Car body plants join pressed steel panels with thousands of spot welds a shift. Their welding lines need a floor-standing six-axis robot that carries a C-type spot welding gun, with the gun's cables and water hoses already fitted. It must reach across half a car body, place each weld accurately and work three shifts a day among spatter, dust and grease. Guns differ, so the arm needs load in reserve for heavier ones.

The robot stands on concrete inside a fenced cell. An existing cabinet gives it 200 V servo power, welding current and control, and the plant supplies cooling water. Cost matters as for a middle-priced machine: buyers compare quotes, but a stopped line costs them more.

The maker is a robot builder with machining, sheet metal, painting and assembly halls. It can call on foundries, forges, moulders, press shops, gear cutters, spring makers and the usual drive and cable suppliers.

| Need | Target or limit |
|---|---|
| Volume | 3,000 a year |
| Load at the tool face, gun included | 210 kg |
| Reach, first axis to wrist centre | 2,655 mm |
| Repeatability | 0.1 mm |
| Turn about the upright axis | full circle, no dead sector |
| Joint speed | main joints 90°/s, wrist 120°/s, at least |
| Duty | three shifts; full load held in any pose within the drives' continuous ratings |
| Runaway | solid stops on the three main joints, at full speed and load |
| Mass with gun | 1,300 kg at most |
| Fixed base with its connectors | 750 × 950 mm at most |
| Tool face | ISO 9409-1-125-6-M10 |
| Gun | 5 kN, 10 kA, 100 mm opening, 180 mm throat, at least; 16 mm caps to ISO 5821 |
| Protection | IP54 |
| Cost | middle of the market |

**Design reasoning**

**What 210 kg does at full reach**

I start with the two joints that lift. I put the shoulder 312 mm ahead of the upright axis, make the upper arm 1,075 long, and set the forearm 225 above the elbow and 1,280 long. With the arm 76° forward, the wrist centre lies at 312 + 1,075 sin 76° + √(1,280² + 225²) = 2,655 mm.

At the elbow (J3), the load at the tool face makes 210 × 9.81 × 1.495 = 3.1 kN·m. About 73 kg of wrist adds 0.9, and the forearm brings it to an estimated 4.4. At the shoulder (J2), load and links together come to about 10.7 kN·m.

A bare shoulder drive would need more than twice the continuous rating of a 325 mm cycloidal reducer, which is 4.9 kN·m. So I add a spring balancer behind the arm. Three nested springs with a joint rate of 74 N/mm pull 27.8 kN on a 0.20 m lever at full reach, which is about 5.5 kN·m. The drive keeps about 5.2. The springs are chrome-silicon steel, shot-peened and preset.

**Where to put the wrist motors**

Motors at the wrist would save the long shafts. But three of 9 kg, 1.28 m out, add 27 × 9.81 × 1.28 = 340 N·m to an elbow that has none to spare. They would also make a bulky wrist that cannot enter a body shell. I put them above the elbow axis and run three nested shafts through the forearm. The price is a longer gear train and coupled motions: the J5 motor also turns with J4, and the J6 motor with both. The controller corrects for that.

The final reduction sits at each wrist joint, so play in the spur gears is divided by it. At J4, 0.12 mm on a 90 mm radius, divided by 45, is 0.03 mrad.

**Six drives**

All six reducers are bought cycloidal units whose main bearings also carry the joint. The three main motors give 30 N·m, the wrist motors 12. Every motor has a brake and an absolute encoder.

- J1: 37 × 105/23 = 169:1, 4 kN·m rated and 11 peak. With about 2,900 kg·m² at full reach, the peak gives 3.8 rad/s², or 0.55 s to 120°/s.
- J2: 230:1, 4.9 rated and 12.25 peak. At 105°/s its motor turns at 4,025 rpm.
- J3: 220:1, 3.72 rated and 9.3 peak, 110°/s.
- J4 and J5: 156:1 each, 1.4 rated and 3.5 peak, 140°/s. The rating holds 210 kg at 0.68 m from the axis.
- J6: 100:1, 0.78 rated and 1.95 peak, 220°/s. It holds 210 kg at 0.38 m off the axis.

The upper arm hangs on the J2 output by 18 M16 screws at 86 mm radius. At 130 kN each and a friction of 0.1 they hold 20 kN·m, against 12.25.

**Castings, shafts and plates**

At 3,000 a year patterns and core boxes pay, and the links are hollow shapes with curved walls. Welded boxes would need many joints and stress relief before boring. Base, turret, upper arm, elbow housing and wrist are therefore sand-cast iron: cast iron for the base, ductile for the others. Most walls have 1.5° of draft, and machined faces carry 3 mm of stock.

The forearm is cast A356 aluminium. Near its rear flange about 3 kN·m acts on a section modulus of 250 cm³, which is 12 MPa. Iron would be needlessly heavy just where J3 is short.

Spur gears are hobbed from 16MnCr5, case-hardened and ground, because the first J1 pair runs at 12 m/s. The wrist shafts are bright 42CrMo4 stock turned only at their ends. Each is two lengths pressed together on a serrated spigot. The J6 joint has the least margin: at the end of its tolerances the plain fit carries only about its 20 N·m peak, so its spigot is ground before it is serrated. Brackets, thin covers and clamp plates are laser-cut sheet, which needs no tools and allows changes for other guns.

**Stopping an axis that turns more than once**

J1 travels 370°, so a fixed lug would meet its stop too early. A blade in the base first swings a dog on the turret aside, then stops on it at the end of travel. The blade starts to yield at about 40 kN and bends fully at about 60. It is cheap to replace. J2 lands on one urethane buffer at each end of its travel, and J3 on one soft aluminium block that crushes.

**The gun**

An air cylinder for 5 kN at 6 bar needs a 103 mm bore and is hard to slow down before it touches the sheet. I take a ball screw actuator of 6 kN, 8 at peak, with an 8 N·m motor: 2π × 8 × 0.9 / 0.005 m = 9 kN, so the motor is not the limit. At 8 kN the copper horn, 38.1 × 50.8, sees 8,000 × 219 / 16,390 = 107 MPa beside the fixed arm. At the nearest screw hole, where 24.6 mm of width is left, it nears 175 before the notch is counted. Its fatigue life must be worked out, and the horn deepened if that falls short. A 75 kVA transformer gives 12 kA through a laminated shunt of 600 mm². An insulated actuator rod, insulating bushes and a laminate disc at the tool face keep the current out of the actuator and the robot.

**Cables, hoses and water**

Everything enters by five sockets and two water unions at the rear of the base, and rises through an 88 mm bore in the J1 axis. There it splits. The motor leads of J3 to J6 run through the hollow upper arm. The welding bundle stays outside, where it can be changed quickly, and holds J4 and J6 to half a turn each way. At the shoulder its 54 mm sleeve bends tighter than a solid cable of that size should. It is a loose sleeve over separate leads, and I estimate that the thickest, 22 mm, bends on five diameters. Flexing cables usually want seven or more, so it needs a wider loop or a suppler lead. That loop needs a flexing test.

**Building and servicing it**

Floor plate and base go first, then the J1 reducer and turret. The balancer is closed under a press and pinned in. The upper arm follows, then elbow and forearm. The wrist body is built up on the bench with the two inner shafts, which slide in from the front; the tilting housing and tool flange follow on the arm. The last two central gears and the motor plate close the rear. Gun and cables come last. Each grease room has a nipple and an outlet. The gun comes off whole by six M10 screws and returns on two pins. Four D cells keep the encoders' count.

**Check against the brief**

The changes called for below are not yet in the model: it still has the smaller J2 and J3 reducers, the smaller J2 motor, the weaker stops and the heavier iron castings, and lacks the pins in the gun's tie plates and the covers behind the sockets.

- Volume, 3,000 a year: the chosen processes suit it, but 12 robots a working day are not shown; the halls' hours for each must be added up. The balancer shell has little feeding margin, so its first castings should be cut open.
- Load: met within the peak ratings, with its centre up to 0.4 m beyond the tool face, which leaves J5 a little for the wrist's own weight. J3 then takes about 5.2 kN·m of its 9.3, J2 up to 8 of its 12.25. Duty: **missed** at the extremes. J3 holds about 4.4 kN·m with the forearm level and the load's centre at the tool face, over its reducer's 3.72; a centre further out adds to it. J2 holds about 5.2 at full reach, over 4.9, and an estimated 6 to 7 leaning fully back. With the fitted gun of about 90 kg, centred some 0.3 m beyond the tool face, J3 drops to about 2.9 and J2 at full reach to 2.4. Heavier tools must not dwell in those poses, or reducer life suffers. Leaning fully back, the J2 motor may overheat too, as it gives 30 × 230 = 6.9 kN·m before losses. Before release both joints need larger reducers, and J2 a larger motor, sized for 210 kg centred beyond the tool face; the price is a bulkier shoulder and elbow, and whether the existing cabinet can feed that motor must be checked. Reducer life over three shifts has yet to be calculated from a welding cycle.
- Reach: met, 2,655 mm.
- Repeatability: to be tested.
- Full circle: met, 370°.
- Speed: within the drives' speed ratings, 105°/s at the slowest main joint and 140°/s at the wrist, but not shown at full load. Raising it at full reach at 90°/s takes 5.2 × 1.57 = 8.2 kW at J2 and 6.9 at J3, from 5.5 kW motors, so their short-time ratings must allow it; loaded cycles to be tested.
- Runaway: **missed** by the stops alone. At J1, arm and load carry 2,900 × 2.09² / 2 = 6.3 kJ at full reach, against about 3.4 in the blade, so the brake must take the rest. At J2 the load alone carries 210 × (2.55 × 1.83)² / 2 = 2.3 kJ, more than a 50 × 28 mm urethane buffer is likely to absorb. A J3 block takes about 1.1 kJ, which load and wrist use up before the forearm and the motor's rotor are counted. Before release each stop, with the casting behind it, must be made to take its joint's full energy without the brake, and all three need a crash test.
- Mass: **missed** by my sums, and still to be weighed. With the gun and the floor plate they come to roughly 1,330 kg, and I specify that figure, because slings and cranes are chosen by it. At least 30 kg, plus what larger drives and stops add, must come out of the iron castings before release. The two reducers alone add some 50 kg if their weight grows with their torque, so whether the iron can spare it all, and the stiffness this costs, has to be worked out.
- Base: met, 644 × 821 mm to the hose tails; the cabinet's plugs and the plant's hoses need room behind that.
- Tool face: met, six M10 on a 125 mm circle and an 80 mm pilot.
- Gun: met, with 6 kN, 12 kA, 120 mm opening, 219 mm throat at the tips and 16 mm caps, except that the horn's fatigue life is still open. At peak force the rear screws of its tie plates may slip once, by about 0.1 mm, which shifts the tips; a fitted, insulated pin must prevent it.
- IP54: to be tested on joints, motors, plugs and battery holder. The cable way through the base is open and drains below. The sockets' backs lie in it and need sealed covers, not yet in the model.
- Cost: not costed; the larger drives will raise it, and the sum must be set against rival quotes.

design.py (build123d, millimetres) builds the pieces and their assembly, and ends with product, the parts list, where each made piece names the folder of its shop programs. Its other words: bodies: what moves as one, the first standing still; joins: how the copies of a body hold; joints: a tree, each at 0 in the pose drawn; holds_by: the pair that keeps a setting, or hand, or load; stops: copies that meet at the end of a range; loops: pins that close a linkage; couples: gears, screws, belts and cables; followers: pushed along until they touch; springs: their two ends; cables: drawn only; order: each copy with the way it comes from, and how far; show: about six seconds of the product at work; stands: false if it is held, hung or bolted down; mounted: what a wall, door or bench holds; pushed: stays until it is moved on; yearly: how many are made in a year; spec: the ratings, loads, sizes and flows of such a product; drives: what moves each axis; tools: tool points with their payload. Part 1 of 5:

FILE: design.py
"""Six-axis spot welding robot, 210 kg at 2655 mm, with its dress pack and a C-type servo gun.

Each link is drawn in a frame of its own: x forward, y to the robot's left, z up.
"""
import math
from functools import cache
from typing import NamedTuple

from build123d import *


# ---------------------------------------------------------------- axes and pose
SHOULDER_X, SHOULDER_Z = 312, 670
UPPER_ARM = 1075
ELBOW_RISE = 225
FOREARM = 1280
FLANGE_X = 215
POSE = {"J1": -5, "J2": 2, "J3": 32, "J4": 25, "J5": -37, "J6": -20}
TRAVEL = {"J1": (-185, 185), "J2": (-60, 76), "J3": (-233, 79), "J4": (-360, 360), "J5": (-125, 125), "J6": (-360, 360)}
OVERRUN = 1.5  # degrees from the ends of J1, J2 and J3 to their stops

# ---------------------------------------------------------------- shop sizes
X, Y, Z = Vector(1, 0, 0), Vector(0, 1, 0), Vector(0, 0, 1)
STOCK = 3  # on the machined faces of castings
DRAFT = 1.5
LEAD = 0.8  # lead-in chamfer
PLAY = 0.04  # on the diameter of a slip fit
PILOT_PLAY = 0.04  # a pilot over its spigot, which is h7
FLOAT = 0.02  # a bearing ring that may slide, on its diameter
SNUG = 0.01  # a bearing's seat under its outer ring, M7
GASKET = 0.5  # as squeezed
CUTTER_R = 10  # corner of a milled flat
TAPER = 0.1  # of electrode seats and caps, on the diameter: ISO 1089, ISO 5821
TUBE_SEAL, J4_SEAL = (100, 120, 12), (63, 85, 10)  # DIN 3760 A, lips toward the grease, on plunge-ground tracks: hardened for J4 at 3.5 m/s, plain iron for J1 at 0.1 m/s
SEAL_LEAD, SEAL_NOSE = 20, {TUBE_SEAL[0]: 95, J4_SEAL[0]: 59}  # a track's lead-in: degrees, and its small end
PITCH = {4: 0.7, 5: 0.8, 6: 1, 8: 1.25, 10: 1.5, 12: 1.75, 16: 2, 20: 2.5, 24: 3}
TAP_DRILL = {4: 3.3, 5: 4.2, 6: 5, 8: 6.8, 10: 8.5, 12: 10.2, 16: 14, 20: 17.5}
CLEARANCE = {4: 4.5, 5: 5.5, 6: 6.6, 8: 9, 10: 11, 12: 13.5, 16: 17.5}
COUNTERBORE = {6: 11, 8: 15, 10: 18, 12: 20, 16: 26}
HEAD = {4: (7, 3), 5: (8.5, 4), 6: (10, 5), 8: (13, 6), 10: (16, 8), 12: (18, 10), 16: (24, 14), 20: (30, 17)}  # ISO 4762: head, key


def tight(d):
    """A shaft that is pressed into a bore of that size: twice IT8 over it."""
    return d + (0.05 if d <= 18 else 0.07 if d <= 30 else 0.09)


# ---------------------------------------------------------------- features
class Holes(NamedTuple):
    """Equal holes, drilled into a face that looks along way."""
    name: str
    way: Vector
    at: list
    d: float
    depth: float
    size: int = 0  # of the thread
    thread: float = 0  # its depth
    sink: tuple = ()  # counterbore or spot face: diameter, and how high it is cleared above the point
    reamed: bool = False
    mouth: float = 0  # of a taper that runs out into the drilled hole

    @property
    def drill(self):
        return round(self.d - (0.2 if self.d <= 13 else 0.5), 1) if self.reamed else self.d


class Seat(NamedTuple):
    """A round seat or face: at is the middle of its floor, and core the diameter that the cutter leaves alone."""
    name: str
    way: Vector
    at: tuple
    d: float
    depth: float
    core: float = 0
    fit: bool = False  # finished, with a lead-in
    solid: bool = False  # not cored in the casting
    clip: tuple = ()  # circlip groove: diameter, height above the floor, width
    groove: bool = False  # cut from the solid, hardly wider than the cutter


class Flat(NamedTuple):
    """A milled pad: size is (width, height) about at, or a list of corners."""
    name: str
    way: Vector
    at: tuple
    size: tuple
    depth: float = STOCK + 1

    @property
    def corners(self):
        return self.size if isinstance(self.size, list) else box_corners(-self.size[0] / 2, self.size[0] / 2, -self.size[1] / 2, self.size[1] / 2, CUTTER_R)


def facing(way, at=(0, 0, 0)):
    return Plane(origin=at, x_dir=Y if abs(way.X) > 0.5 else X, z_dir=way)


def ring(way, centre, radius, count, start=0, skip=()):
    return [(facing(way, centre).location * Rot(0, 0, start + 360 * k / count) * Pos(radius, 0)).position for k in range(count) if k not in skip]


def swung(x, y, angle):
    """The point, turned anticlockwise about the origin."""
    return tuple(Vector(x, y).rotate(Axis.Z, angle))[:2]


def moved(points, shift):
    return [Vector(p) + shift for p in points]


def tapped(name, way, at, size, grip, through=False):
    """For screws that reach grip deep, or through a wall of that thickness."""
    thread = grip + 2 * PITCH[size]
    return Holes(name, way, at, TAP_DRILL[size], thread + (2 if through else 3) * PITCH[size], size, thread)


def clear(name, way, at, size, wall, sunk=0):
    """Clearance holes; the heads bear at the points given."""
    return Holes(name, way, at, CLEARANCE[size], wall + 1, sink=(COUNTERBORE[size], sunk) if sunk else ())


def outline(corners):
    """A sketch through corners (x, y) or (x, y, radius)."""
    clockwise = sum(a[0] * b[1] - a[1] * b[0] for a, b in zip(corners, corners[1:] + corners[:1])) < 0
    with BuildSketch() as sketch:
        Polygon(*[c[:2] for c in (corners[::-1] if clockwise else corners)], align=None)
        for x, y, radius in (c for c in corners if len(c) > 2):
            fillet(sketch.vertices().sort_by_distance((x, y, 0))[0], radius)
    return sketch.sketch


def box_corners(x0, x1, y0, y1, *radius):
    return [(x0, y0, *radius), (x1, y0, *radius), (x1, y1, *radius), (x0, y1, *radius)]


def octagon(across, cut, *radius):
    a, b = across / 2, across / 2 - cut
    return [(x, y, *radius) for x, y in ((a, -b), (a, b), (b, a), (-b, a), (-a, b), (-a, -b), (-b, -a), (b, -a))]


def turned(profile, plane=Plane.XY, mode=Mode.ADD):
    """Revolves corners (radius, height) about the plane's normal."""
    return revolve(plane.location * Plane.XZ.location * outline(profile), Axis(plane.origin, plane.z_dir), mode=mode)


def sleeve(bore, outside, z0, z1):
    return box_corners(bore / 2, outside / 2, z0, z1)


def stepped(outside, inside=(), lead=0.5):
    """The profile of a turned piece from lands (diameter, from, to), with a lead-in at each end."""
    def side(lands, way):
        line = [(d / 2, z) for d, z0, z1 in lands for z in (z0, z1)]
        (r0, z0), (r1, z1) = line[0], line[-1]
        return [(r0 + way * lead, z0), (r0, z0 + lead), *line[1:-1], (r1, z1 - lead), (r1 + way * lead, z1)]
    return side(outside, -1) + (side(inside, 1)[::-1] if inside else [(0, outside[-1][2]), (0, outside[0][1])])


def prism(corners, plane, height, draft=0, edge=0, mode=Mode.ADD):
    """An outline raised from the plane, with draft and a rounded top edge."""
    with BuildPart() as block:
        extrude(outline(corners), height, dir=Z, taper=draft)
        if edge:
            fillet(block.faces().sort_by(Axis.Z)[-1].edges(), edge)
    placed = plane.location * block.part
    if mode != Mode.PRIVATE:
        add(placed, mode=mode)
    return placed


def cut_of(feature):
    if isinstance(feature, Flat):
        return [prism(feature.corners, facing(feature.way, feature.at), feature.depth, mode=Mode.PRIVATE)]
    r = feature.d / 2
    if isinstance(feature, Seat):
        top, inner = feature.depth, feature.core / 2
        mouth = [(r, top - LEAD), (r + LEAD, top)] if feature.fit else [(r, top)]
        if feature.clip:
            d, low, width = feature.clip
            mouth = [(r, low), (d / 2, low), (d / 2, low + width), (r, low + width), *mouth]
        return [turned([(inner, 0), (r, 0), *mouth, (inner, top)], facing(feature.way, feature.at), Mode.PRIVATE)]
    pilot = feature.drill / 2
    profile = [(0, -feature.depth - 0.6 * pilot), (pilot, -feature.depth)] if feature.d <= 25 else [(0, -feature.depth), (r, -feature.depth)]
    profile += [(pilot, 0.5 - feature.depth), (r, 0.5 - feature.depth)] if feature.reamed and feature.d <= 25 else []
    profile += [(r, -feature.thread), (feature.size / 2, -feature.thread), (feature.size / 2, 0)] if feature.size else [(r, 0)]
    if feature.mouth:
        profile[-1:] = [(r, (feature.d - feature.mouth) / TAPER), (feature.mouth / 2, 0)]
    profile += [(feature.sink[0] / 2, 0), (feature.sink[0] / 2, feature.sink[1]), (0, feature.sink[1])] if feature.sink else [(0, 0)]
    drill = turned(profile, mode=Mode.PRIVATE)
    return [facing(feature.way, p).location * drill for p in feature.at]


def machine(features):
    if features:
        add([cut for feature in features for cut in cut_of(feature)], mode=Mode.SUBTRACT)


# ---------------------------------------------------------------- bought drives
class Motor(NamedTuple):
    kind: str
    square: float
    flange: float
    length: float  # to the encoder cap
    cap: float
    pilot: float
    bolt_r: float
    bolt: int
    shaft: float
    shoulder: float
    end: float
    key: tuple  # DIN 6885: width, height, length, depth in the shaft
    end_screw: int
    plug: tuple  # the power plug: thread, its depth, length


MAIN_MOTOR = Motor("Main", 174, 20, 290, 45, 114.3, 100, 12, 32, 10, 79, (10, 8, 50, 5), 10, (40, 12, 56))
WRIST_MOTOR = Motor("Wrist", 130, 14, 140, 44, 110, 72.5, 8, 24, 8, 45, (8, 7, 25, 4), 8, (28, 12, 42))
GUN_MOTOR = WRIST_MOTOR._replace(kind="Gun", length=172)
MOTOR_PILOT_H = 5
ENCODER_PLUG = (16, 8, 30)


class Reducer(NamedTuple):
    """A cycloidal reducer, from the face that its case is bolted to toward its output"""
    outside: float
    spigot_d: float
    spigot: float
    flange: float
    nose: float
    carrier_d: float
    out: float
    case_bolts: tuple  # radius, count, size
    carrier_bolts: tuple
    input_d: float
    bore: float
    face_seal: float = 0  # radius of the O-ring in the carrier's face
    ports: tuple = ()  # the ways that the grease ports in the case's rim look


J1_RV = Reducer(520, 444, 6, 41, 74, 400, 130, (243, 24, 12), (150, 18, 16), 170, 110, 180, (-X,))
J2_RV = Reducer(325, 284, 15, 45, 55, 250, 130, (152, 24, 12), (86, 18, 16), 52, 0, 66)
J3_RV = Reducer(300, 256, 37, 44, 26, 224, 86, (139, 24, 10), (88, 20, 16), 52, 0, 66)
J4_RV = Reducer(230, 180, 30, 40, 0, 170, 55, (104, 16, 8), (72, 10, 10), 70, 42, 50, (-X, -Y))
J5_RV = Reducer(194, 140, 6, 35, 0, 144, 54, (87, 12, 8), (56, 12, 10), 54, 19.5, 66, (-X,))
J6_RV = Reducer(184, 132, 6, 35, 0, 136, 48, (81, 12, 8), (52, 12, 8), 50, 0, ports=(-Y,))
CARRIER_PILOT = 4
CARRIER_WELL = (100, 3)  # J2 and J3 are open through the middle to a recess in the output face, from which the grease reaches the arm's drains: across, deep
RATIO = {"J1": 37, "J2": 230, "J3": 220, "J4": 45, "J5": 57, "J6": 100}  # of the reducers alone


def case_ring(rv, way, centre, skip=()):
    radius, count, _ = rv.case_bolts
    return ring(way, centre, radius, count, 180 / count, skip)


def carrier_ring(rv, way, centre):
    radius, count, _ = rv.carrier_bolts
    return ring(way, centre, radius, count, 180 / count)


def motor_ring(motor, way, centre):
    return ring(way, centre, motor.bolt_r, 4, 45)


def motor_seat(name, motor, way, centre, grip, through=False):
    floor = Vector(centre) - way * (MOTOR_PILOT_H + 1)
    return [Seat(f"{name} motor pilot", way, floor, motor.pilot + PILOT_PLAY, MOTOR_PILOT_H + 1, 50, fit=True, solid=True),
            tapped(f"{name} motor screws", way, motor_ring(motor, way, centre), motor.bolt, grip, through)]


def tooling(way, at, wall):
    """Holes by which the casting is screwed down for machining"""
    return Holes("tooling holes", way, at, 8, wall)


def grease_port(name, way, at, wall):
    """A spot-faced M10 port for a nipple or a drain plug."""
    return Holes(name, way, at, TAP_DRILL[10], max(wall, 22), 10, 12 if wall > 18 else 18, (20, 8))


def zero_mark(way, at):
    """The marks of two links line up at their axis's zero, which tells the encoder its turn"""
    return Holes("zero mark", way, [Vector(at) + way], 3, 2.5)


# ---------------------------------------------------------------- base
BASE_HALF, BASE_CORNER, BASE_PLATE = 322, 55, (3, 31)
FOOT = 150
FLOOR_SHEET = 19.05  # the floor plate that the anchor screws go into, thicker than an M20 nut
BASE_R, BASE_TOP, BASE_WALL = 302, 250, 11
BASE_RIB, BASE_RIBS, LINTEL_Z = 12, 12, 150  # ribs tie the well to the wall, which runs on above the cables' way
J1_SEAT, BASE_FLOOR, WELL_R = 170, 130, 232
BOX_X, BOX_HALF, BOX_TOP, BOX_NECK = -460, 250, 232, (-300, 200)
EARTH_AT = (-415, -170, BOX_TOP - 1)
BOX_WINDOW = (200, 50, 195)  # half width, bottom, top
ANCHOR = (230, 270)
ANCHOR_Z = 28
ANCHORS = [(sx * a, sy * b, ANCHOR_Z) for sx in (1, -1) for sy in (1, -1) for a, b in (ANCHOR, ANCHOR[::-1])]
PANEL_SCREWS = [(BOX_X, y, z) for y in (-210, -70, 70, 210) for z in (36, 209)]
TUBE_D, TUBE_BORE, TUBE_TOP, TUBE_FLANGE = TUBE_SEAL[0], 88, 410, (144, 8)
TUBE_SCREWS = ring(Z, (0, 0, J1_SEAT), 62, 4, 45)
FOOT_DOWEL, LIFTING_EYE = 250, 288  # x and y of a foot's dowel, and of the thread for its eye bolt
FOOT_DOWELS = [(side * FOOT_DOWEL, side * FOOT_DOWEL, 0) for side in (1, -1)]
BASE_THREADS = [(x, BASE_R - 4, 197) for x in (42, -42)]
TRUNK_PAD, TRUNK_SCREW = (-320, 0, 24), 49  # the clamp of all cables stands behind the panel's window, screws up
TRUNK_ACCESS = ring(Z, (TRUNK_PAD[0], 0, BOX_TOP - 1), TRUNK_SCREW, 2, 90)  # plugged holes over them, for a straight driver
BATTERY_AT = (-392, -72, BOX_TOP + 1)
BATTERY_BODY, BATTERY_SCREWS = (84, 84), [(sx * 50, sy * 36) for sx in (1, -1) for sy in (1, -1)]
# J1 turns more than once, so a blade in the base first swings a dog on the turret aside, and then stops on it
DOG_Z, DOG_HALF, DOG_LENGTH, DOG_SWING, DOG_SHEET = 380, 18, 122, 39, 19.05
BLADE_Y, BLADE_HALF, BLADE_PLAY = 264, 35, 1
BLADE_Z = (30, 150, 296)  # its foot, the mouth of its socket, its tip
BLADE_ROOM, BLADE_WALL = 64, 13  # half the slot's length at the top; the wall behind it
BLADE_SCREW = (0, BASE_R + 2, 110)  # a set screw keeps the blade in its socket


def both_sides(right):
    return right + [(-x, *rest) for x, *rest in right[::-1]]


def blade_corners():
    """The flanks of its tip lie flat on the dog at the two stops."""
    swing, past = math.radians(DOG_SWING), math.radians(TRAVEL["J1"][1] + OVERRUN - 180)
    foot, root, tip = BLADE_Z
    flank = [((DOG_Z - z) * math.tan(swing) - DOG_HALF / math.cos(swing) - (BLADE_Y + DOG_SHEET) * math.tan(past), z) for z in (tip - 14, tip)]
    return both_sides([(BLADE_HALF, foot, 5), (BLADE_HALF, root + 20), *flank])


def blade_slot():
    """The blade's socket, with a drain under it and room to bend above."""
    (foot, root, _), half = BLADE_Z, BLADE_HALF + BLADE_PLAY
    return both_sides([(18, -10), (18, foot), (half, foot, 3), (half, root, 40), (BLADE_ROOM, BASE_TOP - 10), (BLADE_ROOM, BASE_TOP)])


def blade_boss():
    """Corners (y, z) of the boss round the socket, which runs into the well."""
    inner = BLADE_Y - BLADE_WALL
    return [(BASE_HALF, BLADE_Z[0] - 12), (inner, BLADE_Z[0] - 12, 8), (inner - 2, BLADE_Z[1] - 30, 30), (WELL_R - 14, BLADE_Z[1] + 6), (WELL_R - 14, BASE_TOP), (BASE_HALF, BASE_TOP)]


def connector_box(rear, wall):
    """The box in plan: its neck leaves the rear anchors free."""
    half, neck = BOX_HALF - wall, BOX_NECK[1] - wall
    right = [(rear, half, 26 - wall), (BOX_NECK[0] - wall, half, 22 - wall), (BOX_NECK[0] - wall, neck, 26 + wall), (-160, neck, 20), (-255, 90, 20)]
    return right + [(x, -y, r) for x, y, r in right[::-1]]


@cache
def base_skin():
    low, high = BASE_PLATE
    plate = box_corners(-BASE_HALF, BASE_HALF, -BASE_HALF, BASE_HALF, BASE_CORNER)
    with BuildPart() as skin:
        turned([(0, low), (BASE_R + 32, low), (BASE_R + 31, high), (BASE_R + 2, high + 45, 90), (BASE_R - 3, BASE_TOP, 10), (WELL_R + 3, BASE_TOP, 5),
                (WELL_R, J1_SEAT + CARRIER_PILOT + STOCK, 5), (0, J1_SEAT + CARRIER_PILOT + STOCK)])
        prism(plate, Plane.XY.offset(low), high - low, DRAFT, 6)
        prism(plate, Plane.XY.offset(low), BASE_TOP, DRAFT, mode=Mode.INTERSECT)
        prism(connector_box(BOX_X - 8, 0), Plane.XY.offset(low), BOX_TOP - low, DRAFT, 12)
        split(bisect_by=Plane.YZ.offset(BOX_X))
        prism(box_corners(-50, 50, -60, 60, 10), facing(Z, BATTERY_AT).offset(-6), 6 + STOCK, 5)
        for turn in range(0, 360, 90):
            inner = BASE_HALF - FOOT
            foot = [(inner, BASE_HALF), (BASE_HALF, BASE_HALF, BASE_CORNER), (BASE_HALF, inner), (inner + 55, inner, 10), (inner, inner + 55, 10)]
            prism(foot, facing(-Z, (0, 0, low)).rotated((0, 0, turn)), low + STOCK, DRAFT)
    return skin.part


@cache
def base_room():
    """The cable room under the reducer's well and in the connector box"""
    half, low, high = BOX_WINDOW
    inner, under, roof = BASE_R - BASE_WALL, J1_SEAT - 18, BASE_TOP - BASE_WALL
    with BuildPart() as room:
        turned([(0, -40), (inner + 12, -40), (inner + 14, BASE_PLATE[0]), (inner + 13, 40, 30), (inner + 2, 74, 60), (inner - 2, roof, 8), (WELL_R + 14, roof, 8), (WELL_R + BASE_WALL, under, 10),
                (188, under, 10), (170, BASE_FLOOR, 10), (130, BASE_FLOOR, 10), (112, under, 10), (46, under), (44, J1_SEAT + 50), (0, J1_SEAT + 50)])
        prism(box_corners(-half, half, low, high, 20), facing(X, (BOX_X - 20, 0, 0)), 60)
        prism(connector_box(BOX_X + 18, BASE_WALL), Plane.XY.offset(15), BOX_TOP - 15 - BASE_WALL, DRAFT, 4)
        turned([(inner - 3, LINTEL_Z, 5), (BASE_R + 3, LINTEL_Z, 5), (BASE_R + 5, BASE_TOP), (inner - 5, BASE_TOP)], mode=Mode.SUBTRACT)
        for k in range(BASE_RIBS):
            turn = 360 * (k + 0.5) / BASE_RIBS
            toe = (BASE_R, LINTEL_Z + 2) if abs(turn - 180) < 30 else (BASE_R + 8, 50)
            rib = [(160, BASE_FLOOR + 2), (WELL_R, BASE_FLOOR - 16, 60), toe, (toe[0], BASE_TOP), (160, BASE_TOP)]
            prism(rib, Plane.XZ.rotated((0, 0, turn)).offset(-BASE_RIB / 2), BASE_RIB, mode=Mode.SUBTRACT)
        prism(box_corners(-31, 31, -66, 66, 10), facing(Z, (*TRUNK_PAD[:2], BASE_PLATE[0])), TRUNK_PAD[2] - BASE_PLATE[0], DRAFT, mode=Mode.SUBTRACT)
        prism(octagon(BATTERY_BODY[0] + 2, 1), facing(Z, BATTERY_AT).offset(-20), 20 + STOCK)
        prism(blade_boss(), Plane.YZ.offset(-BLADE_ROOM - 12), 2 * (BLADE_ROOM + 12), mode=Mode.SUBTRACT)
        prism(blade_slot(), Plane.XZ.offset(-BLADE_Y - DOG_SHEET - 2 * BLADE_PLAY), DOG_SHEET + 2 * BLADE_PLAY)
    return room.part


@cache
def base_casting():
    with BuildPart() as casting:
        add(base_skin())
        add(base_room(), mode=Mode.SUBTRACT)
    return casting.part


BASE_CUTS = [
    *[Flat("foot", -Z, (sx * (BASE_HALF - FOOT / 2), sy * (BASE_HALF - FOOT / 2), 0), (FOOT + 12, FOOT + 12)) for sx in (1, -1) for sy in (1, -1)],
    Seat("well floor", Z, (0, 0, J1_SEAT + CARRIER_PILOT), 450, STOCK + 1, 80),
    Seat("J1 carrier seat", Z, (0, 0, J1_SEAT), J1_RV.carrier_d + PILOT_PLAY, CARRIER_PILOT, 80, fit=True),
    Seat("cable tube bore", Z, (0, 0, J1_SEAT - 22), TUBE_D, 22, 80, fit=True),
    tapped("J1 carrier screws", Z, carrier_ring(J1_RV, Z, (0, 0, J1_SEAT)), 16, 22),
    tapped("cable tube screws", Z, TUBE_SCREWS, 6, 8),
    tapped("earth screw", Z, [EARTH_AT], 8, BASE_WALL, True)._replace(sink=(20, 4)),
    Holes("anchor holes", -Z, moved(ANCHORS, -Z * ANCHOR_Z), 24, ANCHOR_Z + 6),
    *[Seat("anchor spot face", Z, at, 38, 9, solid=True) for at in ANCHORS],
    Holes("dowel holes", -Z, FOOT_DOWELS, 12.03, 16, reamed=True),
    tapped("lifting eye threads", -Z, [(sx * LIFTING_EYE, sy * LIFTING_EYE, 0) for sx in (1, -1) for sy in (1, -1)], 20, BASE_PLATE[1] + 1, True),
    Flat("battery pad", Z, BATTERY_AT, (108, 128)),
    tapped("battery case screws", Z, moved([(y, x, 0) for x, y in BATTERY_SCREWS], Vector(BATTERY_AT)), 4, BASE_WALL + 1, True),
    tapped("access holes", Z, TRUNK_ACCESS, 20, BASE_WALL, True)._replace(sink=(28, 4)),
    tapped("trunk clamp screws", -Z, ring(Z, (*TRUNK_PAD[:2], BASE_PLATE[0]), TRUNK_SCREW, 2, 90), 8, TRUNK_PAD[2] - BASE_PLATE[0], True),
]
BASE_MARKS = [zero_mark(X, (BASE_R - 3, 0, BASE_TOP - 16))]
BASE_JIG = [tooling(Z, [(x, side * y, BASE_PLATE[1] + 1) for side in (1, -1) for x, y in ((305, 152), (-152, 305))], 32), tapped("panel screws", -X, PANEL_SCREWS, 6, 9.5),
            tapped("equipment threads", Y, BASE_THREADS, 10, BASE_WALL + 6, True), tapped("blade screw", Y, [BLADE_SCREW], 10, 20, True)]


def make_base():
    with BuildPart() as base:
        add(base_casting())
        machine(BASE_JIG + BASE_CUTS + BASE_MARKS)
    return base.part


# ---------------------------------------------------------------- turret
TURRET_Z = J1_SEAT + J1_RV.out
TURRET_R, TURRET_FLANGE, DRUM_R, DECK = 288, 30, 224, (368, 398)
GEAR_ROOM_R, GEAR_ROOM_TOP, TUBE_SEAL_SEAT = 204, 376, DECK[1] - 7
J1_MODULE, J1_TEETH = 3, (23, 105)
J1_MOTOR_AT = (0, -J1_MODULE * sum(J1_TEETH) / 2, 405)
CHEEK_R, CHEEK_Y = 198, (36, 146)
J2_MOTOR_Y, J2_CASE_Y = 42, 90
PIVOT_X, PIVOT_Z, BALANCER_Y = -355, 680, 205
EAR_GAP, EAR_T, EAR_R = 294, 26, 52
EAR_THRUST_D = 58  # a spot-faced boss inside each ear bears the flange of the trunnion bush
EAR_FACES = (BALANCER_Y - EAR_GAP / 2 - EAR_T, BALANCER_Y + EAR_GAP / 2 + EAR_T)
DECK_EDGE = 390
DECK_RIB, DECK_RIBS = 30, [(-205, (100, 250)), (0, (210, 290))]  # thickness; x, and from where to where in y each has its full depth
EAR_THRUST_FACES = [Seat("thrust face", -way, Vector(PIVOT_X, BALANCER_Y, PIVOT_Z) + way * EAR_GAP / 2, EAR_THRUST_D, STOCK + 1) for way in (-Y, Y)]
EAR_STOCK = (STOCK, DECK_EDGE - EAR_FACES[1])  # the casting rests on the outer boss and the deck's edge for machining
PIN_D, PIN_HEAD, PIN_BOLT_R = 40, (78, 8), 30
SHELF = (235, 385, 150, 320, 455)  # x from, to, y from, to, top
SHELF_SCREWS = [(355, 185, SHELF[4]), (355, 235, SHELF[4])]
BUFFER_D, BUFFER_H, BUFFERS = 50, 28, [(100, 91, 742), (546, 91, 575)]
TURRET_BOLT_Z = TURRET_Z + 25
TURRET_SKIP = (0, 1, 2, 10, 11, 17, 18)  # under cheek, shelf, ear and motor
TURRET_BOLTS = case_ring(J1_RV, Z, (0, 0, TURRET_BOLT_Z), TURRET_SKIP)
BRACKET_PAD = (0, -84, J1_MOTOR_AT[2])
BRACKET_SCREWS = moved([(x, -2, 0) for x in (-42, 0, 42)], Vector(BRACKET_PAD))
DOG_AT, DOG_BOSS = (0, -BLADE_Y, DOG_Z), 28  # its pocket's floor, and the boss in front of that
EAR_THREADS = [(x, EAR_FACES[1] + 2, 423) for x in (-105, -77)]
J1_GREASE = [(120, -120, DECK[1] - 1), (-130, -110, DECK[1] - 1)]  # inlet and vent: the outlet is in the reducer's rim
J2_GREASE = [(SHOULDER_X, J2_MOTOR_Y, SHOULDER_Z + 110), (SHOULDER_X, J2_MOTOR_Y, SHOULDER_Z - 110)]


def shoulder(y):
    return (SHOULDER_X, y, SHOULDER_Z)


def upright(corners, y0, y1, top, edge):
    """A wall of that outline (x, z), y0 to y1 thick at its top and drafted down to the deck."""
    with BuildPart() as wall:
        loft([Pos(0, y, top) * Rot(90 + lean, 0, 0) * Pos(0, -top) * outline(corners) for y, lean in ((y0, -1), (y1, 1))], ruled=True)
        sides = wall.faces().filter_by(lambda face: abs(face.normal_at().Y) > 0.9)
        fillet([e for f in sides for e in f.edges() if e.center().Z > DECK[0] + 12], edge)
    return wall.part


@cache
def turret_skin():
    low, high = DECK
    foot = low + 10
    ear = [(-284, foot), (-270, 470, 150), (-318, 600, 60), (PIVOT_X - EAR_R, PIVOT_Z - 30, 50), (PIVOT_X - EAR_R, PIVOT_Z + EAR_R, 50), (PIVOT_X + 45, PIVOT_Z + EAR_R, 60)]
    with BuildPart() as skin:
        turned([(0, TURRET_Z - STOCK), (TURRET_R, TURRET_Z - STOCK), (TURRET_R - 1, TURRET_Z + TURRET_FLANGE, 10), (DRUM_R + 2, TURRET_Z + TURRET_FLANGE, 5), (DRUM_R, high, 12), (0, high)])
        prism([(-290, 10, 15), (395, 22, 15), (395, 330, 40), (200, DECK_EDGE, 120), (-290, DECK_EDGE, 15)], Plane.XY.offset(low), high - low, DRAFT, 6)
        prism([(-274, foot), (-274, 346, 8), (-40, 338, 30), (40, foot)], Plane.XZ.offset(-387), 16)
        # A corbel and a heel under the cheek, and ribs under the ears, lead their loads into the flange
        sole = TURRET_Z + 6
        prism([(120, foot), (120, sole), (TURRET_R, sole, 60), (388, low - 6, 10), (388, foot)], Plane.XZ.offset(-CHEEK_Y[1] - 6), CHEEK_Y[1] - CHEEK_Y[0] + 15)
        prism([(40, foot), (40, high - 1), (140, high + 3, 70), (134, 520), (200, 520), (200, foot)], Plane.XZ.offset(-CHEEK_Y[1] + 8), 60)
        prism([(-280, foot), (-280, sole), (-150, sole), (-150, foot)], Plane.XZ.offset(-EAR_FACES[0] - EAR_T - 6), EAR_T + 12)
        for x, (y0, y1) in DECK_RIBS:
            prism([(y0, foot), (y0, sole), (y1, sole, 60), (DECK_EDGE - 8, 348, 8), (DECK_EDGE - 8, foot)], Plane.YZ.offset(x - DECK_RIB / 2), DECK_RIB)
        prism(box_corners(-96, 96, J1_MOTOR_AT[1] - 90, J1_MOTOR_AT[1] + 96, 24), Plane.XY.offset(TURRET_Z - STOCK), J1_MOTOR_AT[2] - TURRET_Z + 2 * STOCK, DRAFT)
        turned([(0, low), (76, low), (74, high + 6 + STOCK), (0, high + 6 + STOCK)])
        prism(box_corners(-62, 62, -20, 18, 12), facing(Z, Vector(BRACKET_PAD) - Z * 14), 14 + STOCK, DRAFT)
        prism(box_corners(-115, 115, DOG_AT[1] - DOG_BOSS, DOG_AT[1] + 14, 8), Plane.XY.offset(TURRET_Z - STOCK), J1_MOTOR_AT[2] - TURRET_Z, DRAFT)
        prism(box_corners(*SHELF[:4], 22), Plane.XY.offset(foot), SHELF[4] + STOCK - foot, 3)
        add(upright([*ear, (-140, 488, 70), (30, 496, 40), (80, foot)], EAR_FACES[1] - EAR_T + 1, EAR_FACES[1] - 2, 740, 8))
        add(upright([*ear, (-120, 560, 120), (-84, foot)], EAR_FACES[0] + 2, EAR_FACES[0] + EAR_T - 1, 740, 8))
        x, z, r = SHOULDER_X, SHOULDER_Z, CHEEK_R
        add(upright([(150, foot), (x - r, 520, 200), (x - r, z + r, r - 1), (x + r, z + r, r - 1), (x + r, z - 110, 150), (388, 450, 60), (388, foot)], CHEEK_Y[0], CHEEK_Y[1] - 3, z + r + 5, 12))
        for (seat_x, seat_y, seat_z), side, root in zip(BUFFERS, (-1, 1), ((130, 660), (420, 490))):
            end = seat_x + side * (BUFFER_D / 2 + 2)
            prism([root, (end + side, seat_z - 23, 10), (end, seat_z + STOCK), (root[0] - side * 20, seat_z + STOCK)], Plane.XZ.offset(-seat_y - 34), 68)
        for way, y, stock in zip((-Y, Y), EAR_FACES, EAR_STOCK):
            turned([(0, -12), (44, -12), (42, stock), (0, stock)], facing(way, (PIVOT_X, y, PIVOT_Z)))
        for face in EAR_THRUST_FACES:
            turned([(0, -6), (face.d / 2 - 1, -6), (face.d / 2 - 2, STOCK), (0, STOCK)], facing(face.way, face.at))
    return skin.part


def turret_pockets():
    """Under the shelf and the cheek"""
    with BuildPart() as pockets:
        prism(box_corners(SHELF[0] + 14, SHELF[1] - 14, SHELF[2] + 24, SHELF[3] - 14, 15), Plane.XY.offset(DECK[0] - 1), 70, 3, 6)
        prism([(285, TURRET_Z), (368, TURRET_Z), (368, 472, 15), (285, 472, 25)], Plane.XZ.offset(-124), 68)
        prism(box_corners(214, 320, TURRET_Z + TURRET_FLANGE + 2, DECK[0] + 10, 14), Plane.XZ.offset(-110), 40)
        prism(box_corners(166, 258, DECK[1] + 6, 494, 30), Plane.XZ.offset(-94), 80)
    return pockets.part


def dog_pocket():
    """A wedge about the dog's pin, on whose sides the dog lies at the ends of its swing."""
    half, swing, low = DOG_HALF + 0.2, math.radians(DOG_SWING), DOG_Z - TURRET_Z + 24
    apex = half / math.sin(swing)
    return [(0, apex, half), *((side * (apex + low) * math.tan(swing), -low, CUTTER_R) for side in (-1, 1))]


@cache
def turret_casting():
    with BuildPart() as casting:
        add(turret_skin())
        turned([(0, TURRET_Z - 10), (GEAR_ROOM_R + 2, TURRET_Z - 10), (GEAR_ROOM_R, GEAR_ROOM_TOP, 12), (53, GEAR_ROOM_TOP), (53, 420), (0, 420)], mode=Mode.SUBTRACT)
        turned(sleeve(0, 84, TURRET_Z + 12, 420), facing(Z, (*J1_MOTOR_AT[:2], 0)), Mode.SUBTRACT)
        floor, spigot, flange = J2_CASE_Y - J2_RV.spigot - 3, J2_RV.spigot_d / 2 - STOCK, J2_RV.outside / 2 - 1
        turned([(0, 0), (140, 0), (132, J2_MOTOR_Y - STOCK), (36, J2_MOTOR_Y - STOCK), (36, floor), (spigot, floor), (spigot, J2_CASE_Y + STOCK), (CHEEK_R - 14, J2_CASE_Y + STOCK, 8),
                (CHEEK_R - 14, 130, 8), (flange, 130), (flange, 160), (0, 160)], facing(Y, shoulder(0)), Mode.SUBTRACT)
        add(turret_pockets(), mode=Mode.SUBTRACT)
    return casting.part


TURRET_CUTS = [
    Seat("J1 case face", -Z, (0, 0, TURRET_Z), 2 * TURRET_R + 60, STOCK + 1, 2 * GEAR_ROOM_R - 4),
    Seat("J1 case pilot", -Z, (0, 0, TURRET_Z + 8), J1_RV.spigot_d + PILOT_PLAY, 8, 2 * GEAR_ROOM_R - 4, fit=True, solid=True),
    Flat("J1 motor pad", Z, J1_MOTOR_AT, (204, 204)),
    *motor_seat("J1", MAIN_MOTOR, Z, J1_MOTOR_AT, 15),
    Seat("seal boss", Z, (0, 0, DECK[1] + 6), 154, STOCK + 1, 100),
    Seat("tube seal seat", Z, (0, 0, TUBE_SEAL_SEAT), TUBE_SEAL[1], TUBE_SEAL[2] + 1, 100, fit=True, solid=True),
    Flat("bracket pad", Z, BRACKET_PAD, (134, 56)),
    tapped("bracket screws", Z, BRACKET_SCREWS, 8, 12.5),
    Flat("shelf", Z, ((SHELF[0] + SHELF[1]) / 2, (SHELF[2] + SHELF[3]) / 2 + 12, SHELF[4]), (156, 160)),
    tapped("clamp plate screws", Z, SHELF_SCREWS, 10, 19, True),
    tapped("equipment thread", Z, [(285, 275, SHELF[4])], 20, 28),
    *[cut for at in BUFFERS for cut in (Seat("buffer seat", Z, at, BUFFER_D + 2, STOCK + 1), tapped("buffer stud", Z, [at], 10, 15))],
    Flat("dog pocket", -Y, DOG_AT, dog_pocket(), DOG_BOSS + 1),
    tapped("dog pin", -Y, [DOG_AT], 12, 18)._replace(thread=21, depth=24),  # it stops short of the pinion's grease room
    clear("J1 case screws", Z, TURRET_BOLTS, 12, 25, J1_MOTOR_AT[2] - TURRET_BOLT_Z),
    grease_port("J1 grease port", Z, J1_GREASE, 26),
    Seat("cheek rim", Y, shoulder(CHEEK_Y[1] - 2), 2 * CHEEK_R + 8, 10, 316),
    Seat("J2 case seat", Y, shoulder(J2_CASE_Y), J2_RV.outside + 3, CHEEK_Y[1] - 2 - J2_CASE_Y, 270),
    Seat("J2 case pilot", Y, shoulder(J2_CASE_Y - J2_RV.spigot - 1), J2_RV.spigot_d + PILOT_PLAY, J2_RV.spigot + 1, 270, fit=True),
    tapped("J2 case screws", Y, case_ring(J2_RV, Y, shoulder(J2_CASE_Y)), 12, 20),
    tapped("transport threads", Y, EAR_THREADS, 10, 14)._replace(sink=(14, 4)),
    Seat("J2 motor face", -Y, shoulder(J2_MOTOR_Y), 256, STOCK + 1, 60),
    *motor_seat("J2", MAIN_MOTOR, -Y, shoulder(J2_MOTOR_Y), 15),
    grease_port("J2 grease ports", -Y, J2_GREASE, 32),
    *[cut for way, y, stock in zip((-Y, Y), EAR_FACES, EAR_STOCK) for cut in (
        Seat("pivot boss", way, (PIVOT_X, y, PIVOT_Z), 92, stock + 1),
        Seat("pivot bore", way, Vector(PIVOT_X, y, PIVOT_Z) - way * (EAR_T + STOCK + 1), PIN_D, EAR_T + STOCK + 1, fit=True, solid=True),
        tapped("pivot pin screws", way, ring(way, (PIVOT_X, y, PIVOT_Z), PIN_BOLT_R, 4, 45), 6, 12))],
]
TURRET_JIG = [tooling(Z, [(x, y, DECK[1]) for x, y in ((-250, 200), (-250, 330), (100, 325), (190, 350))], 33),
              *[tooling(way, [(x, y, z) for x in (185, 215) for z in (435, 460, 485)], 68) for way, y in ((-Y, 25), (Y, 155))]]
TURRET_MARKS = [zero_mark(X, (TURRET_R, 0, TURRET_Z + 8)), zero_mark(Y, (SHOULDER_X + CHEEK_R - 18, CHEEK_Y[1] - 2, SHOULDER_Z))]


def make_turret():
    with BuildPart() as turret:
        add(turret_casting())
        machine(TURRET_JIG + TURRET_CUTS + EAR_THRUST_FACES + TURRET_MARKS)
    return turret.part


# ---------------------------------------------------------------- upper arm (origin on J2, z along the arm)
ARM_PARTING, ARM_WALL = 265, 10
HUB_R, HUB_Y = 172, (150, 300)
HEAD_R, HEAD_Y = 153, (239, 305)
J2_OUT_Y = J2_CASE_Y + J2_RV.out
J3_CASE_Y = 182
J3_OUT_Y = J3_CASE_Y + J3_RV.out
HUB_BOLT_Y, HEAD_BOLT_Y = 266, 290
ARM_ROWS = [  # z, rear, front, inner, outer, corner
    (0, -156, 160, 156, 294, 26), (110, -128, 150, 154, 312, 30), (220, -98, 135, 149, 333, 30), (350, -88, 126, 134, 344, 30), (480, -82, 126, 142, 346, 30),
    (610, -76, 130, 162, 343, 30), (740, -72, 136, 174, 334, 30), (850, -80, 139, 180, 322, 30), (950, -112, 143, 190, 308, 28), (1060, -140, 144, 200, 298, 26)]
ARM_ROOM = (128, 902)
ARM_WINDOWS = [(-5, 300, 480), (42, 630, 830)]  # x, from z, to z
WINDOW_W = 76
WINDOW_Y = (285, 395)  # a window's core, from inside its bead to the end of its print
BEAD_W, BEADS = 30, [(319, 1), (303, -5)]  # an inside bead rims each window, and runs into the nearer side wall: its width; y of its crest at the window's middle, and its lean
CRANK, CRANK_ANGLE = 205, 10
CRANK_AT = (-CRANK * math.cos(math.radians(CRANK_ANGLE)), CRANK * math.sin(math.radians(CRANK_ANGLE)))
LUG_R, LUG_Y = 47, (230, 316)
LOWER_PAD, UPPER_PAD = (10, 340, 195), (-15, 322, 885)
PAD_SCREW = 18  # from the middle of a pad
ARM_COVER_Y, ARM_COVER_CORNERS = 347, [(40, 370, 8), (64, 370, 8), (84, 520, 100), (74, 622, 10), (-20, 622, 10), (-52, 452, 10), (40, 452, 10)]
ARM_COVER_SCREWS = [(53, 384), (60, 608), (-8, 608)]
J2_LUG_Y = (66, 178)
J2_LUG_WALL, J2_LUG_CORE = 12, [(-4, 241, 6), (107, 228, 8), (101, 204, 8), (7, 223, 6)]  # the arm's core reaches into the stop lug
# In a runaway the arm's lug upsets a soft block against a shoulder of the elbow, 1.1 kJ in 14 mm at 115 kN or less, and the block is then replaced
J3_BLOCK, J3_BLOCK_R, J3_BLOCK_Y = (31.75, 32, 19.05), 184, 160  # a block: radially, along the way, high
J3_SHOULDER = (212, 26, 17)  # out to that radius, thick, high
J3_BLOCK_ANGLE = sum(TRAVEL["J3"]) / 2 + 90  # the middle of the arc that the upper arm does not sweep


def crank(y):
    return (CRANK_AT[0], y, CRANK_AT[1])


def j2_lug():
    """Corners (x, z): each flank lies flat on a buffer just past an end of J2's range."""
    return [(*swung(x - SHOULDER_X + edge * BUFFER_D / 2, z + BUFFER_H - SHOULDER_Z, limit + side * OVERRUN), 3)
            for (x, _, z), limit, side in zip(BUFFERS, TRAVEL["J2"], (-1, 1)) for edge in (-1, 1)]


def j3_lug():
    """Corners (x, z): each flank lies flat on one of the elbow's blocks just past an end of J3's range."""
    apart = J3_BLOCK_ANGLE + 90 - TRAVEL["J3"][1] - OVERRUN
    flank = [swung(J3_BLOCK_R + out, -J3_SHOULDER[1] / 2 - J3_BLOCK[1], apart) for out in (-16, 16)]
    return [(side * across, UPPER_ARM - down, 2) for side in (1, -1) for down, across in flank[::side]]


def from_left(corners):
    """Corners (x, z) in the plane that faces +y."""
    return [(c[0], -c[1], *c[2:]) for c in corners]


def arm_loft(wall=0):
    lean = math.tan(math.radians(DRAFT))
    sections = []
    for z, x0, x1, y0, y1, r in ARM_ROWS:
        x0, x1, y0, y1, r = x0 + wall, x1 - wall, y0 + wall, y1 - wall, r - wall
        a, b = (ARM_PARTING - y0) * lean, (y1 - ARM_PARTING) * lean
        sections.append(Pos(0, 0, z) * outline([(x1, ARM_PARTING), (x1 - b, y1, r), (x0 + b, y1, r), (x0, ARM_PARTING), (x0 + a, y0, r), (x1 - a, y0, r)]))
    return loft(sections, mode=Mode.PRIVATE)

@cache
def arm_skin():
    hub, head = facing(Y), facing(Y, (0, 0, UPPER_ARM))
    with BuildPart() as skin:
        add(arm_loft())
        turned([(0, HUB_Y[0]), (HUB_R - 3, HUB_Y[0], 6), (HUB_R, ARM_PARTING), (HUB_R - 1, HUB_Y[1], 24), (0, HUB_Y[1])], hub)
        turned([(0, HEAD_Y[0] - 20), (HEAD_R - 1.2, HEAD_Y[0] - 20), (HEAD_R, ARM_PARTING), (HEAD_R - 1, HEAD_Y[1], 22), (0, HEAD_Y[1])], head)
        x, z = CRANK_AT
        for way, height, edge in ((-Y, ARM_PARTING - LUG_Y[0] + STOCK, 0), (Y, 28, 8)):
            lug = [(-110, -70), (x - LUG_R - 1, z - 34, LUG_R), (x - LUG_R - 1, z + 40, LUG_R), (-85, 150)]
            prism([(c[0], -way.Y * c[1], *c[2:]) for c in lug], facing(way, (0, ARM_PARTING, 0)), height, DRAFT, edge)
        turned([(0, ARM_PARTING), (LUG_R - 2, ARM_PARTING), (LUG_R - 5, LUG_Y[1] + STOCK), (0, LUG_Y[1] + STOCK)], facing(Y, crank(0)))
        for pad in (LOWER_PAD, UPPER_PAD):
            prism(box_corners(-36, 36, -20, 20, 12), facing(Y, Vector(pad) - Y * 24), 24 + STOCK, 5)
        prism(from_left(ARM_COVER_CORNERS), facing(Y, (0, ARM_COVER_Y - 9, 0)), 9 + STOCK, DRAFT)
        prism(from_left(j2_lug()), facing(Y, (0, J2_LUG_Y[0], 0)), J2_LUG_Y[1] - J2_LUG_Y[0], -DRAFT)
        room = J2_RV.spigot_d / 2 + 4
        turned([(0, 100), (room + 4, 100), (room, J2_OUT_Y - CARRIER_PILOT - STOCK, 8), (0, J2_OUT_Y - CARRIER_PILOT - STOCK)], hub, Mode.SUBTRACT)
        turned([(0, 360), (165, 360), (135, HUB_Y[1]), (104, HUB_BOLT_Y + 10), (103, HUB_BOLT_Y + STOCK), (69, HUB_BOLT_Y + STOCK), (67, HUB_BOLT_Y + 18, 5), (0, HUB_BOLT_Y + 18)], hub, Mode.SUBTRACT)
        room = J3_RV.spigot_d / 2 + 4
        turned([(0, 150), (HEAD_R + 7, 150), (HEAD_R + 3, HEAD_Y[0]), (room + 1, HEAD_Y[0]), (room, J3_OUT_Y - CARRIER_PILOT - STOCK, 4), (0, J3_OUT_Y - CARRIER_PILOT - STOCK)], head, Mode.SUBTRACT)
        for side, drop in ((170, 80), (-170, 120)):
            prism(box_corners(0, side, -drop, 0), facing(-Y, (0, HEAD_Y[0], UPPER_ARM)), 60, -DRAFT, mode=Mode.SUBTRACT)
        turned([(0, 200), (16.5, 200), (15, ARM_PARTING), (16.5, 330), (0, 330)], facing(Y, crank(0)), Mode.SUBTRACT)
        turned([(0, 340), (125, 340), (106, HEAD_BOLT_Y + STOCK), (68, HEAD_BOLT_Y + STOCK), (56, HEAD_BOLT_Y - 6, 10), (0, HEAD_BOLT_Y - 6)], head, Mode.SUBTRACT)
        prism(from_left(j3_lug()), facing(Y, (0, J3_BLOCK_Y + 4.5, 0)), 28, -DRAFT)
    return skin.part


@cache
def arm_room():
    with BuildPart() as room:
        add(arm_loft(ARM_WALL))
        prism(box_corners(-200, 200, 100, 400), Plane.XY.offset(ARM_ROOM[0]), ARM_ROOM[1] - ARM_ROOM[0], mode=Mode.INTERSECT)
        turned([(0, 100), (168, 100), (166, 232, 8), (0, 232)], facing(Y), Mode.SUBTRACT)
        turned([(0, 274), (142, 274), (164, 296), (184, 360), (0, 360)], facing(Y), Mode.SUBTRACT)
        turned([(108, 226, 6), (HUB_R - 12, 226, 6), (HUB_R - 12, 288, 14), (138, 288, 6), (108, 262, 6)], facing(Y))
        floor = J2_LUG_Y[0] + J2_LUG_WALL
        prism(from_left(J2_LUG_CORE), facing(Y, (0, floor, 0)), J2_LUG_Y[1] - floor, -DRAFT)
        for (x, z0, z1), (crest, lean) in zip(ARM_WINDOWS, BEADS):
            wide, long = WINDOW_W / 2 + BEAD_W + 8, (z1 - z0) / 2 + BEAD_W + 8
            prism(box_corners(-wide - 20, wide + 20, -long, long, 60), Plane((x + math.copysign(20, x), crest, (z0 + z1) / 2), X, (-Y).rotate(Axis.X, -lean)).offset(-30), 30, 25, 8, Mode.SUBTRACT)
            prism(box_corners(x - WINDOW_W / 2, x + WINDOW_W / 2, -z1, -z0, 34), facing(Y, (0, WINDOW_Y[0], 0)), WINDOW_Y[1] - WINDOW_Y[0], DRAFT)
    return room.part


@cache
def arm_casting():
    with BuildPart() as casting:
        add(arm_skin())
        add(arm_room(), mode=Mode.SUBTRACT)
    return casting.part


DRAINS = [(0, HUB_BOLT_Y + 17, -30), (15, HEAD_BOLT_Y - 7, UPPER_ARM + 36)]
ARM_CUTS = [
    *[cut for name, rv, y, z in (("J2", J2_RV, J2_OUT_Y, 0), ("J3", J3_RV, J3_OUT_Y, UPPER_ARM)) for cut in (
        Seat(f"{name} pocket floor", -Y, (0, y - CARRIER_PILOT, z), rv.carrier_d + 20, STOCK + 1),
        Seat(f"{name} carrier seat", -Y, (0, y, z), rv.carrier_d + PILOT_PLAY, CARRIER_PILOT, fit=True))],
    Seat("room for the rod's eye", -Y, crank(LUG_Y[0]), 78, LUG_Y[0] - HUB_Y[0] + 2),
    Seat("J2 screw face", Y, (0, HUB_BOLT_Y, 0), 202, STOCK + 1, 142),
    clear("J2 carrier screws", Y, carrier_ring(J2_RV, Y, (0, HUB_BOLT_Y, 0)), 16, HUB_BOLT_Y - J2_OUT_Y),
    Seat("J3 screw face", Y, (0, HEAD_BOLT_Y, UPPER_ARM), 208, STOCK + 1, 120),
    clear("J3 carrier screws", Y, carrier_ring(J3_RV, Y, (0, HEAD_BOLT_Y, UPPER_ARM)), 16, HEAD_BOLT_Y - J3_OUT_Y),
    *[grease_port("drain", Y, [at], wall) for at, wall in zip(DRAINS, (65, 18))],
    Seat("crank boss", Y, crank(LUG_Y[1]), 90, STOCK + 1),
    Seat("crank pin bore", Y, crank(LUG_Y[0] - 2), PIN_D, LUG_Y[1] - LUG_Y[0] + 2, fit=True, solid=True),
    tapped("crank pin screws", Y, ring(Y, crank(LUG_Y[1]), PIN_BOLT_R, 4, 45), 6, 12),
    *[cut for pad in (LOWER_PAD, UPPER_PAD) for cut in (Flat("clamp pad", Y, pad, (80, 46)), tapped("clamp plate screws", Y, ring(Y, pad, PAD_SCREW, 2), 10, 24, True))],
    Flat("cover pad", Y, (16, ARM_COVER_Y, 496), (146, 262)),
    tapped("cover screws", Y, [(x, ARM_COVER_Y, z) for x, z in ARM_COVER_SCREWS], 6, 15, True),
]
ARM_MARKS = [zero_mark(X, (HUB_R - 2.5, HUB_Y[0] + 12, 0)), zero_mark(-X, (0.5 - HEAD_R, HEAD_Y[0] + 8, UPPER_ARM))]
ARM_JIG = [tooling(Y, [(x, 200, z) for x, z0, z1 in ARM_WINDOWS for z in (z0 + 45, z1 - 45)], 70)]


def make_upper_arm():
    with BuildPart() as arm:
        add(arm_casting())
        machine(ARM_JIG + ARM_CUTS + ARM_MARKS)
    return arm.part


# ---------------------------------------------------------------- elbow housing, motor plate, forearm (origin on J3, x along the forearm)
J3_MOTOR_Y, ELBOW_RING_R = 115, 158
PLATE_X = (112, 135)
FOREARM_X = (352, 985)
FOREARM_FLANGE, FOREARM_BOLTS, FOREARM_SPIGOT = (120, 20), (108, 12, 0, (3,)), (150, 6)  # radius, thickness; a ring, less the screw behind the pad; diameter, length
WRIST_MODULE, WRIST_TEETH = 2, {"J4": (26, 90), "J5": (31, 85), "J6": (30, 30)}  # the J4 pinion goes in past the J5 gear's tips
MOTOR_SIDE = 80
MOTOR_UP = math.sqrt((WRIST_MODULE * sum(WRIST_TEETH["J4"]) / 2) ** 2 - MOTOR_SIDE**2)
WRIST_MOTORS = {"J4": (-MOTOR_SIDE, ELBOW_RISE + MOTOR_UP), "J5": (MOTOR_SIDE, ELBOW_RISE + MOTOR_UP), "J6": (0, ELBOW_RISE - WRIST_MODULE * sum(WRIST_TEETH["J6"]) / 2)}
GEARBOX = (162, 392, 30, 62, 92)  # half width, top, slant of the lower sides, half width below, bottom
PLATE_SCREWS = [(0, 378)] + [(side * y, z) for side in (1, -1) for y, z in ((80, 378), (148, 309), (122, 222), (81, 150))]
PLATE_DOWELS = [(-40, 378), (101.5, 186)]
GEARBOX_FACE = PLATE_X[1] + GASKET
BULKHEAD, J4_BEARING_X, J4_SEAL_X, PINION_BEARING_X = (240, 262), 232, 252, 226
END_DRAFT = 1.1  # of the gear case's end faces, each way from the parting in the forearm's middle plane
WAIST_R, WAIST_X = 100, (266, 314)  # the welding bundle rises through this waist, inboard of the upper arm
# A box, open toward the J3 motor, joins the J3 ring to the gear case's rear flange and to its bulkhead
HAUNCH_X, HAUNCH_TOP, HAUNCH_WALL, HAUNCH_FILLET = (138, 284), 118, 16, 12
HARNESS_PAD = (HAUNCH_X[1] - 7, 132, 76)
HARNESS_AT = (362, HARNESS_PAD[1], 112)
BUNDLE_CLIP = (52, 2, 20, 42)  # bore, band, width, from its middle to its screw
BUNDLE_CLIPS = [((190, 129, 156), 15), ((284, 129, 262), 90)]  # they hold the welding bundle inboard of the upper arm: middle, and degrees that it climbs
POST_SPACER = 35
POST_ANGLE, POST_SCREWS = 128, [(138, -13), (138, 13)]  # screws: along the post, across it
GEARBOX_PAD = (172, 30, GEARBOX[1] - 6)
ON_J3_BLOCK = facing(Y, (0, J3_BLOCK_Y, 0)).location * Rot(0, 0, -J3_BLOCK_ANGLE) * Pos(J3_BLOCK_R, 0)
J3_BLOCKS = [ON_J3_BLOCK * Pos(0, side * (J3_SHOULDER[1] + J3_BLOCK[1]) / 2) for side in (1, -1)]
ON_CLIPS = [facing(Y, at).location * Rot(0, 0, -90 - climb) for at, climb in BUNDLE_CLIPS]
CLIP_SCREWS = [(clip * Pos(BUNDLE_CLIP[3], 0, -BUNDLE_CLIP[1])).position for clip in ON_CLIPS]
GEARBOX_DRAIN = (215, -92, 140)
FOREARM_PADS = [(420, 333), (742, 322)]  # x, z


def on_forearm(x):
    return (x, 0, ELBOW_RISE)


def gearbox_corners(inset=0, slant_inset=0, corner=30, narrower=0):
    half, top, slant, below, bottom = GEARBOX
    half -= inset + narrower
    slope, shift = math.tan(math.radians(slant)), slant_inset / math.cos(math.radians(slant))
    right = [(below - shift + inset * slope, bottom + inset), (half, bottom + (half - below + shift) / slope), (half, top - inset)]
    return both_sides([(y, z, corner) for y, z in right])


def nose_corners(r, top, corner):
    """Where the gear case runs into the round of the forearm."""
    return both_sides([(0.6 * r, ELBOW_RISE - r, 0.8 * r), (r, ELBOW_RISE - 0.3 * r, 0.8 * r), (r, ELBOW_RISE + top, corner)])


def crowned(corners):
    """A section (y, z) of the gear case, with draft on its floor and its roof."""
    lean, half = math.tan(math.radians(DRAFT)), len(corners) // 2
    low, high = corners[0], corners[half - 1]
    return [(0, low[1] - low[0] * lean), *corners[:half], (0, high[1] + high[0] * lean), *corners[half:]]


def funnel(sections, mode=Mode.ADD):
    return loft([facing(X, (x, 0, 0)).location * outline(corners) for x, corners in sections], ruled=True, mode=mode)


def at_stop(r0, r1, along0, along1, radius):
    """Corners of a patch at the J3 stop, between two radii and two places along the way."""
    return from_left([(*swung(*corner, J3_BLOCK_ANGLE), radius) for corner in box_corners(r0, r1, along0, along1)])


def on_post(along, across, y=J3_MOTOR_Y):
    a = math.radians(POST_ANGLE)
    return Vector(along * math.cos(a) + across * math.sin(a), y, along * math.sin(a) - across * math.cos(a))


def draft_ends(rear, front):
    """Trims the gear case, or its core, to ridges at those two places on the parting."""
    lean = 200 * math.tan(math.radians(END_DRAFT))
    prism([(rear, 0), (rear + lean, -200), (front - lean, -200), (front, 0), (front - lean, 200), (rear + lean, 200)], Plane.XY, 420, mode=Mode.INTERSECT)


def gear_case():
    rear, front, radius = PLATE_X[1] - STOCK, FOREARM_X[0] + STOCK, FOREARM_FLANGE[0]
    with BuildPart() as case:
        funnel([(x, crowned(corners)) for x, corners in (
            (rear - 4, gearbox_corners()), (rear + 26, gearbox_corners(1, 1)), (rear + 38, gearbox_corners(13, 4)), (BULKHEAD[0] - 4, gearbox_corners(21, 10, 38, 14)),
            (WAIST_X[0], nose_corners(WAIST_R, 135, 60)), (FOREARM_X[0] - 24, nose_corners(WAIST_R, 106, 92)))])
        for way, width in ((Y, 115), (-Y, 55)):
            prism(box_corners(-34, 34, -24, 24), facing(way, (GEARBOX_PAD[0] + 2, 0, GEARBOX_PAD[2] - 18)), width, DRAFT)
        turned([(0, WAIST_X[1] - 30), (radius - 0.4, WAIST_X[1], 10), (radius - 1.2, front + 3), (0, front + 3)], facing(X, on_forearm(0)))
        draft_ends(rear - 3, front + 2)
    return case.part


def haunch():
    (rear, front), top, back = HAUNCH_X, HAUNCH_TOP, J3_MOTOR_Y - STOCK + 0.5
    side = [(40, -150), (104, -116, 80), (front, 10, 40), (front, 200), (40, 200)]
    with BuildPart() as box:
        prism(from_left(side), facing(Y), J3_BLOCK_Y - 1, DRAFT, 8)
        prism(side, facing(-Y), 80, DRAFT)
        prism([(-62, 170), (-40, 40, 80), (10, -160), (170, -160), (170, top - 30), (154, top - 1.5, 12), (98, top, 26), (78, 190)], facing(X), 320, mode=Mode.INTERSECT)
        prism([(0, -90), (rear + 2, -90), (rear, 0), (rear - 2, back, 20), (0, back)], Plane.XY.offset(-200), 410, mode=Mode.SUBTRACT)
    return box.part


def haunch_blend():
    """The fillet between the box's front wall and the waist."""
    x, r = HAUNCH_X[1], WAIST_R
    section = outline([(x - 8, r - 8), (x - 8, r + 32), (x + 2, r + 6, HAUNCH_FILLET), (x + 24, r - 3), (x + 24, r - 8)])
    return revolve(Pos(on_forearm(0)) * Rot(-110, 0, 0) * section, Axis(on_forearm(0), X), 62, mode=Mode.PRIVATE)


def haunch_pocket():
    """With its print."""
    (rear, front), wall = HAUNCH_X, HAUNCH_WALL
    corners = [(rear + wall, -58, 20), (front - wall, 19, 28), (front - wall, HAUNCH_TOP - 14, 20), (rear + wall, GEARBOX[4] - 2, 20)]
    with BuildPart() as pocket:
        prism(from_left(corners), facing(Y), J3_BLOCK_Y - wall - 1, DRAFT, 10)
        prism(corners, facing(-Y), 140, DRAFT)
    return pocket.part


@cache
def elbow_skin():
    reach, thick, high = J3_SHOULDER
    with BuildPart() as skin:
        add(haunch())
        add(gear_case())
        fillet([edge for edge in skin.edges(Select.NEW) if edge.center().Y > 75 and abs(edge.tangent_at(0.5).X) > 0.9 and edge.center().X < HAUNCH_X[1] - 4], 8)
        add(haunch_blend())
        turned([(0, J3_MOTOR_Y - STOCK), (ELBOW_RING_R, J3_MOTOR_Y - STOCK), (ELBOW_RING_R - 2, J3_CASE_Y + STOCK), (0, J3_CASE_Y + STOCK)], facing(Y))
        add(haunch_pocket(), mode=Mode.SUBTRACT)
        prism(at_stop(140, reach - 6, -50, 50, 6), facing(Y, (0, J3_BLOCK_Y - 4, 0)), 4 + STOCK, 5)
        prism(at_stop(140, reach, -thick / 2 - STOCK - 1, thick / 2 + STOCK + 1, 4), facing(Y, (0, J3_BLOCK_Y - 4, 0)), 4 + high, 3)
        for way, at, r in ((-Y, GEARBOX_DRAIN, 14), *((Y, at, 9) for at in CLIP_SCREWS)):
            turned([(0, -30), (r + 5, -30), (r, 2), (0, 2)], facing(way, at))
        floor, spigot = J3_CASE_Y - J3_RV.spigot - 2, J3_RV.spigot_d / 2 - STOCK
        turned([(0, 100), (35, 100), (36.5, floor), (spigot - 1.5, floor), (spigot, 200), (0, 200)], facing(Y), Mode.SUBTRACT)
    return skin.part
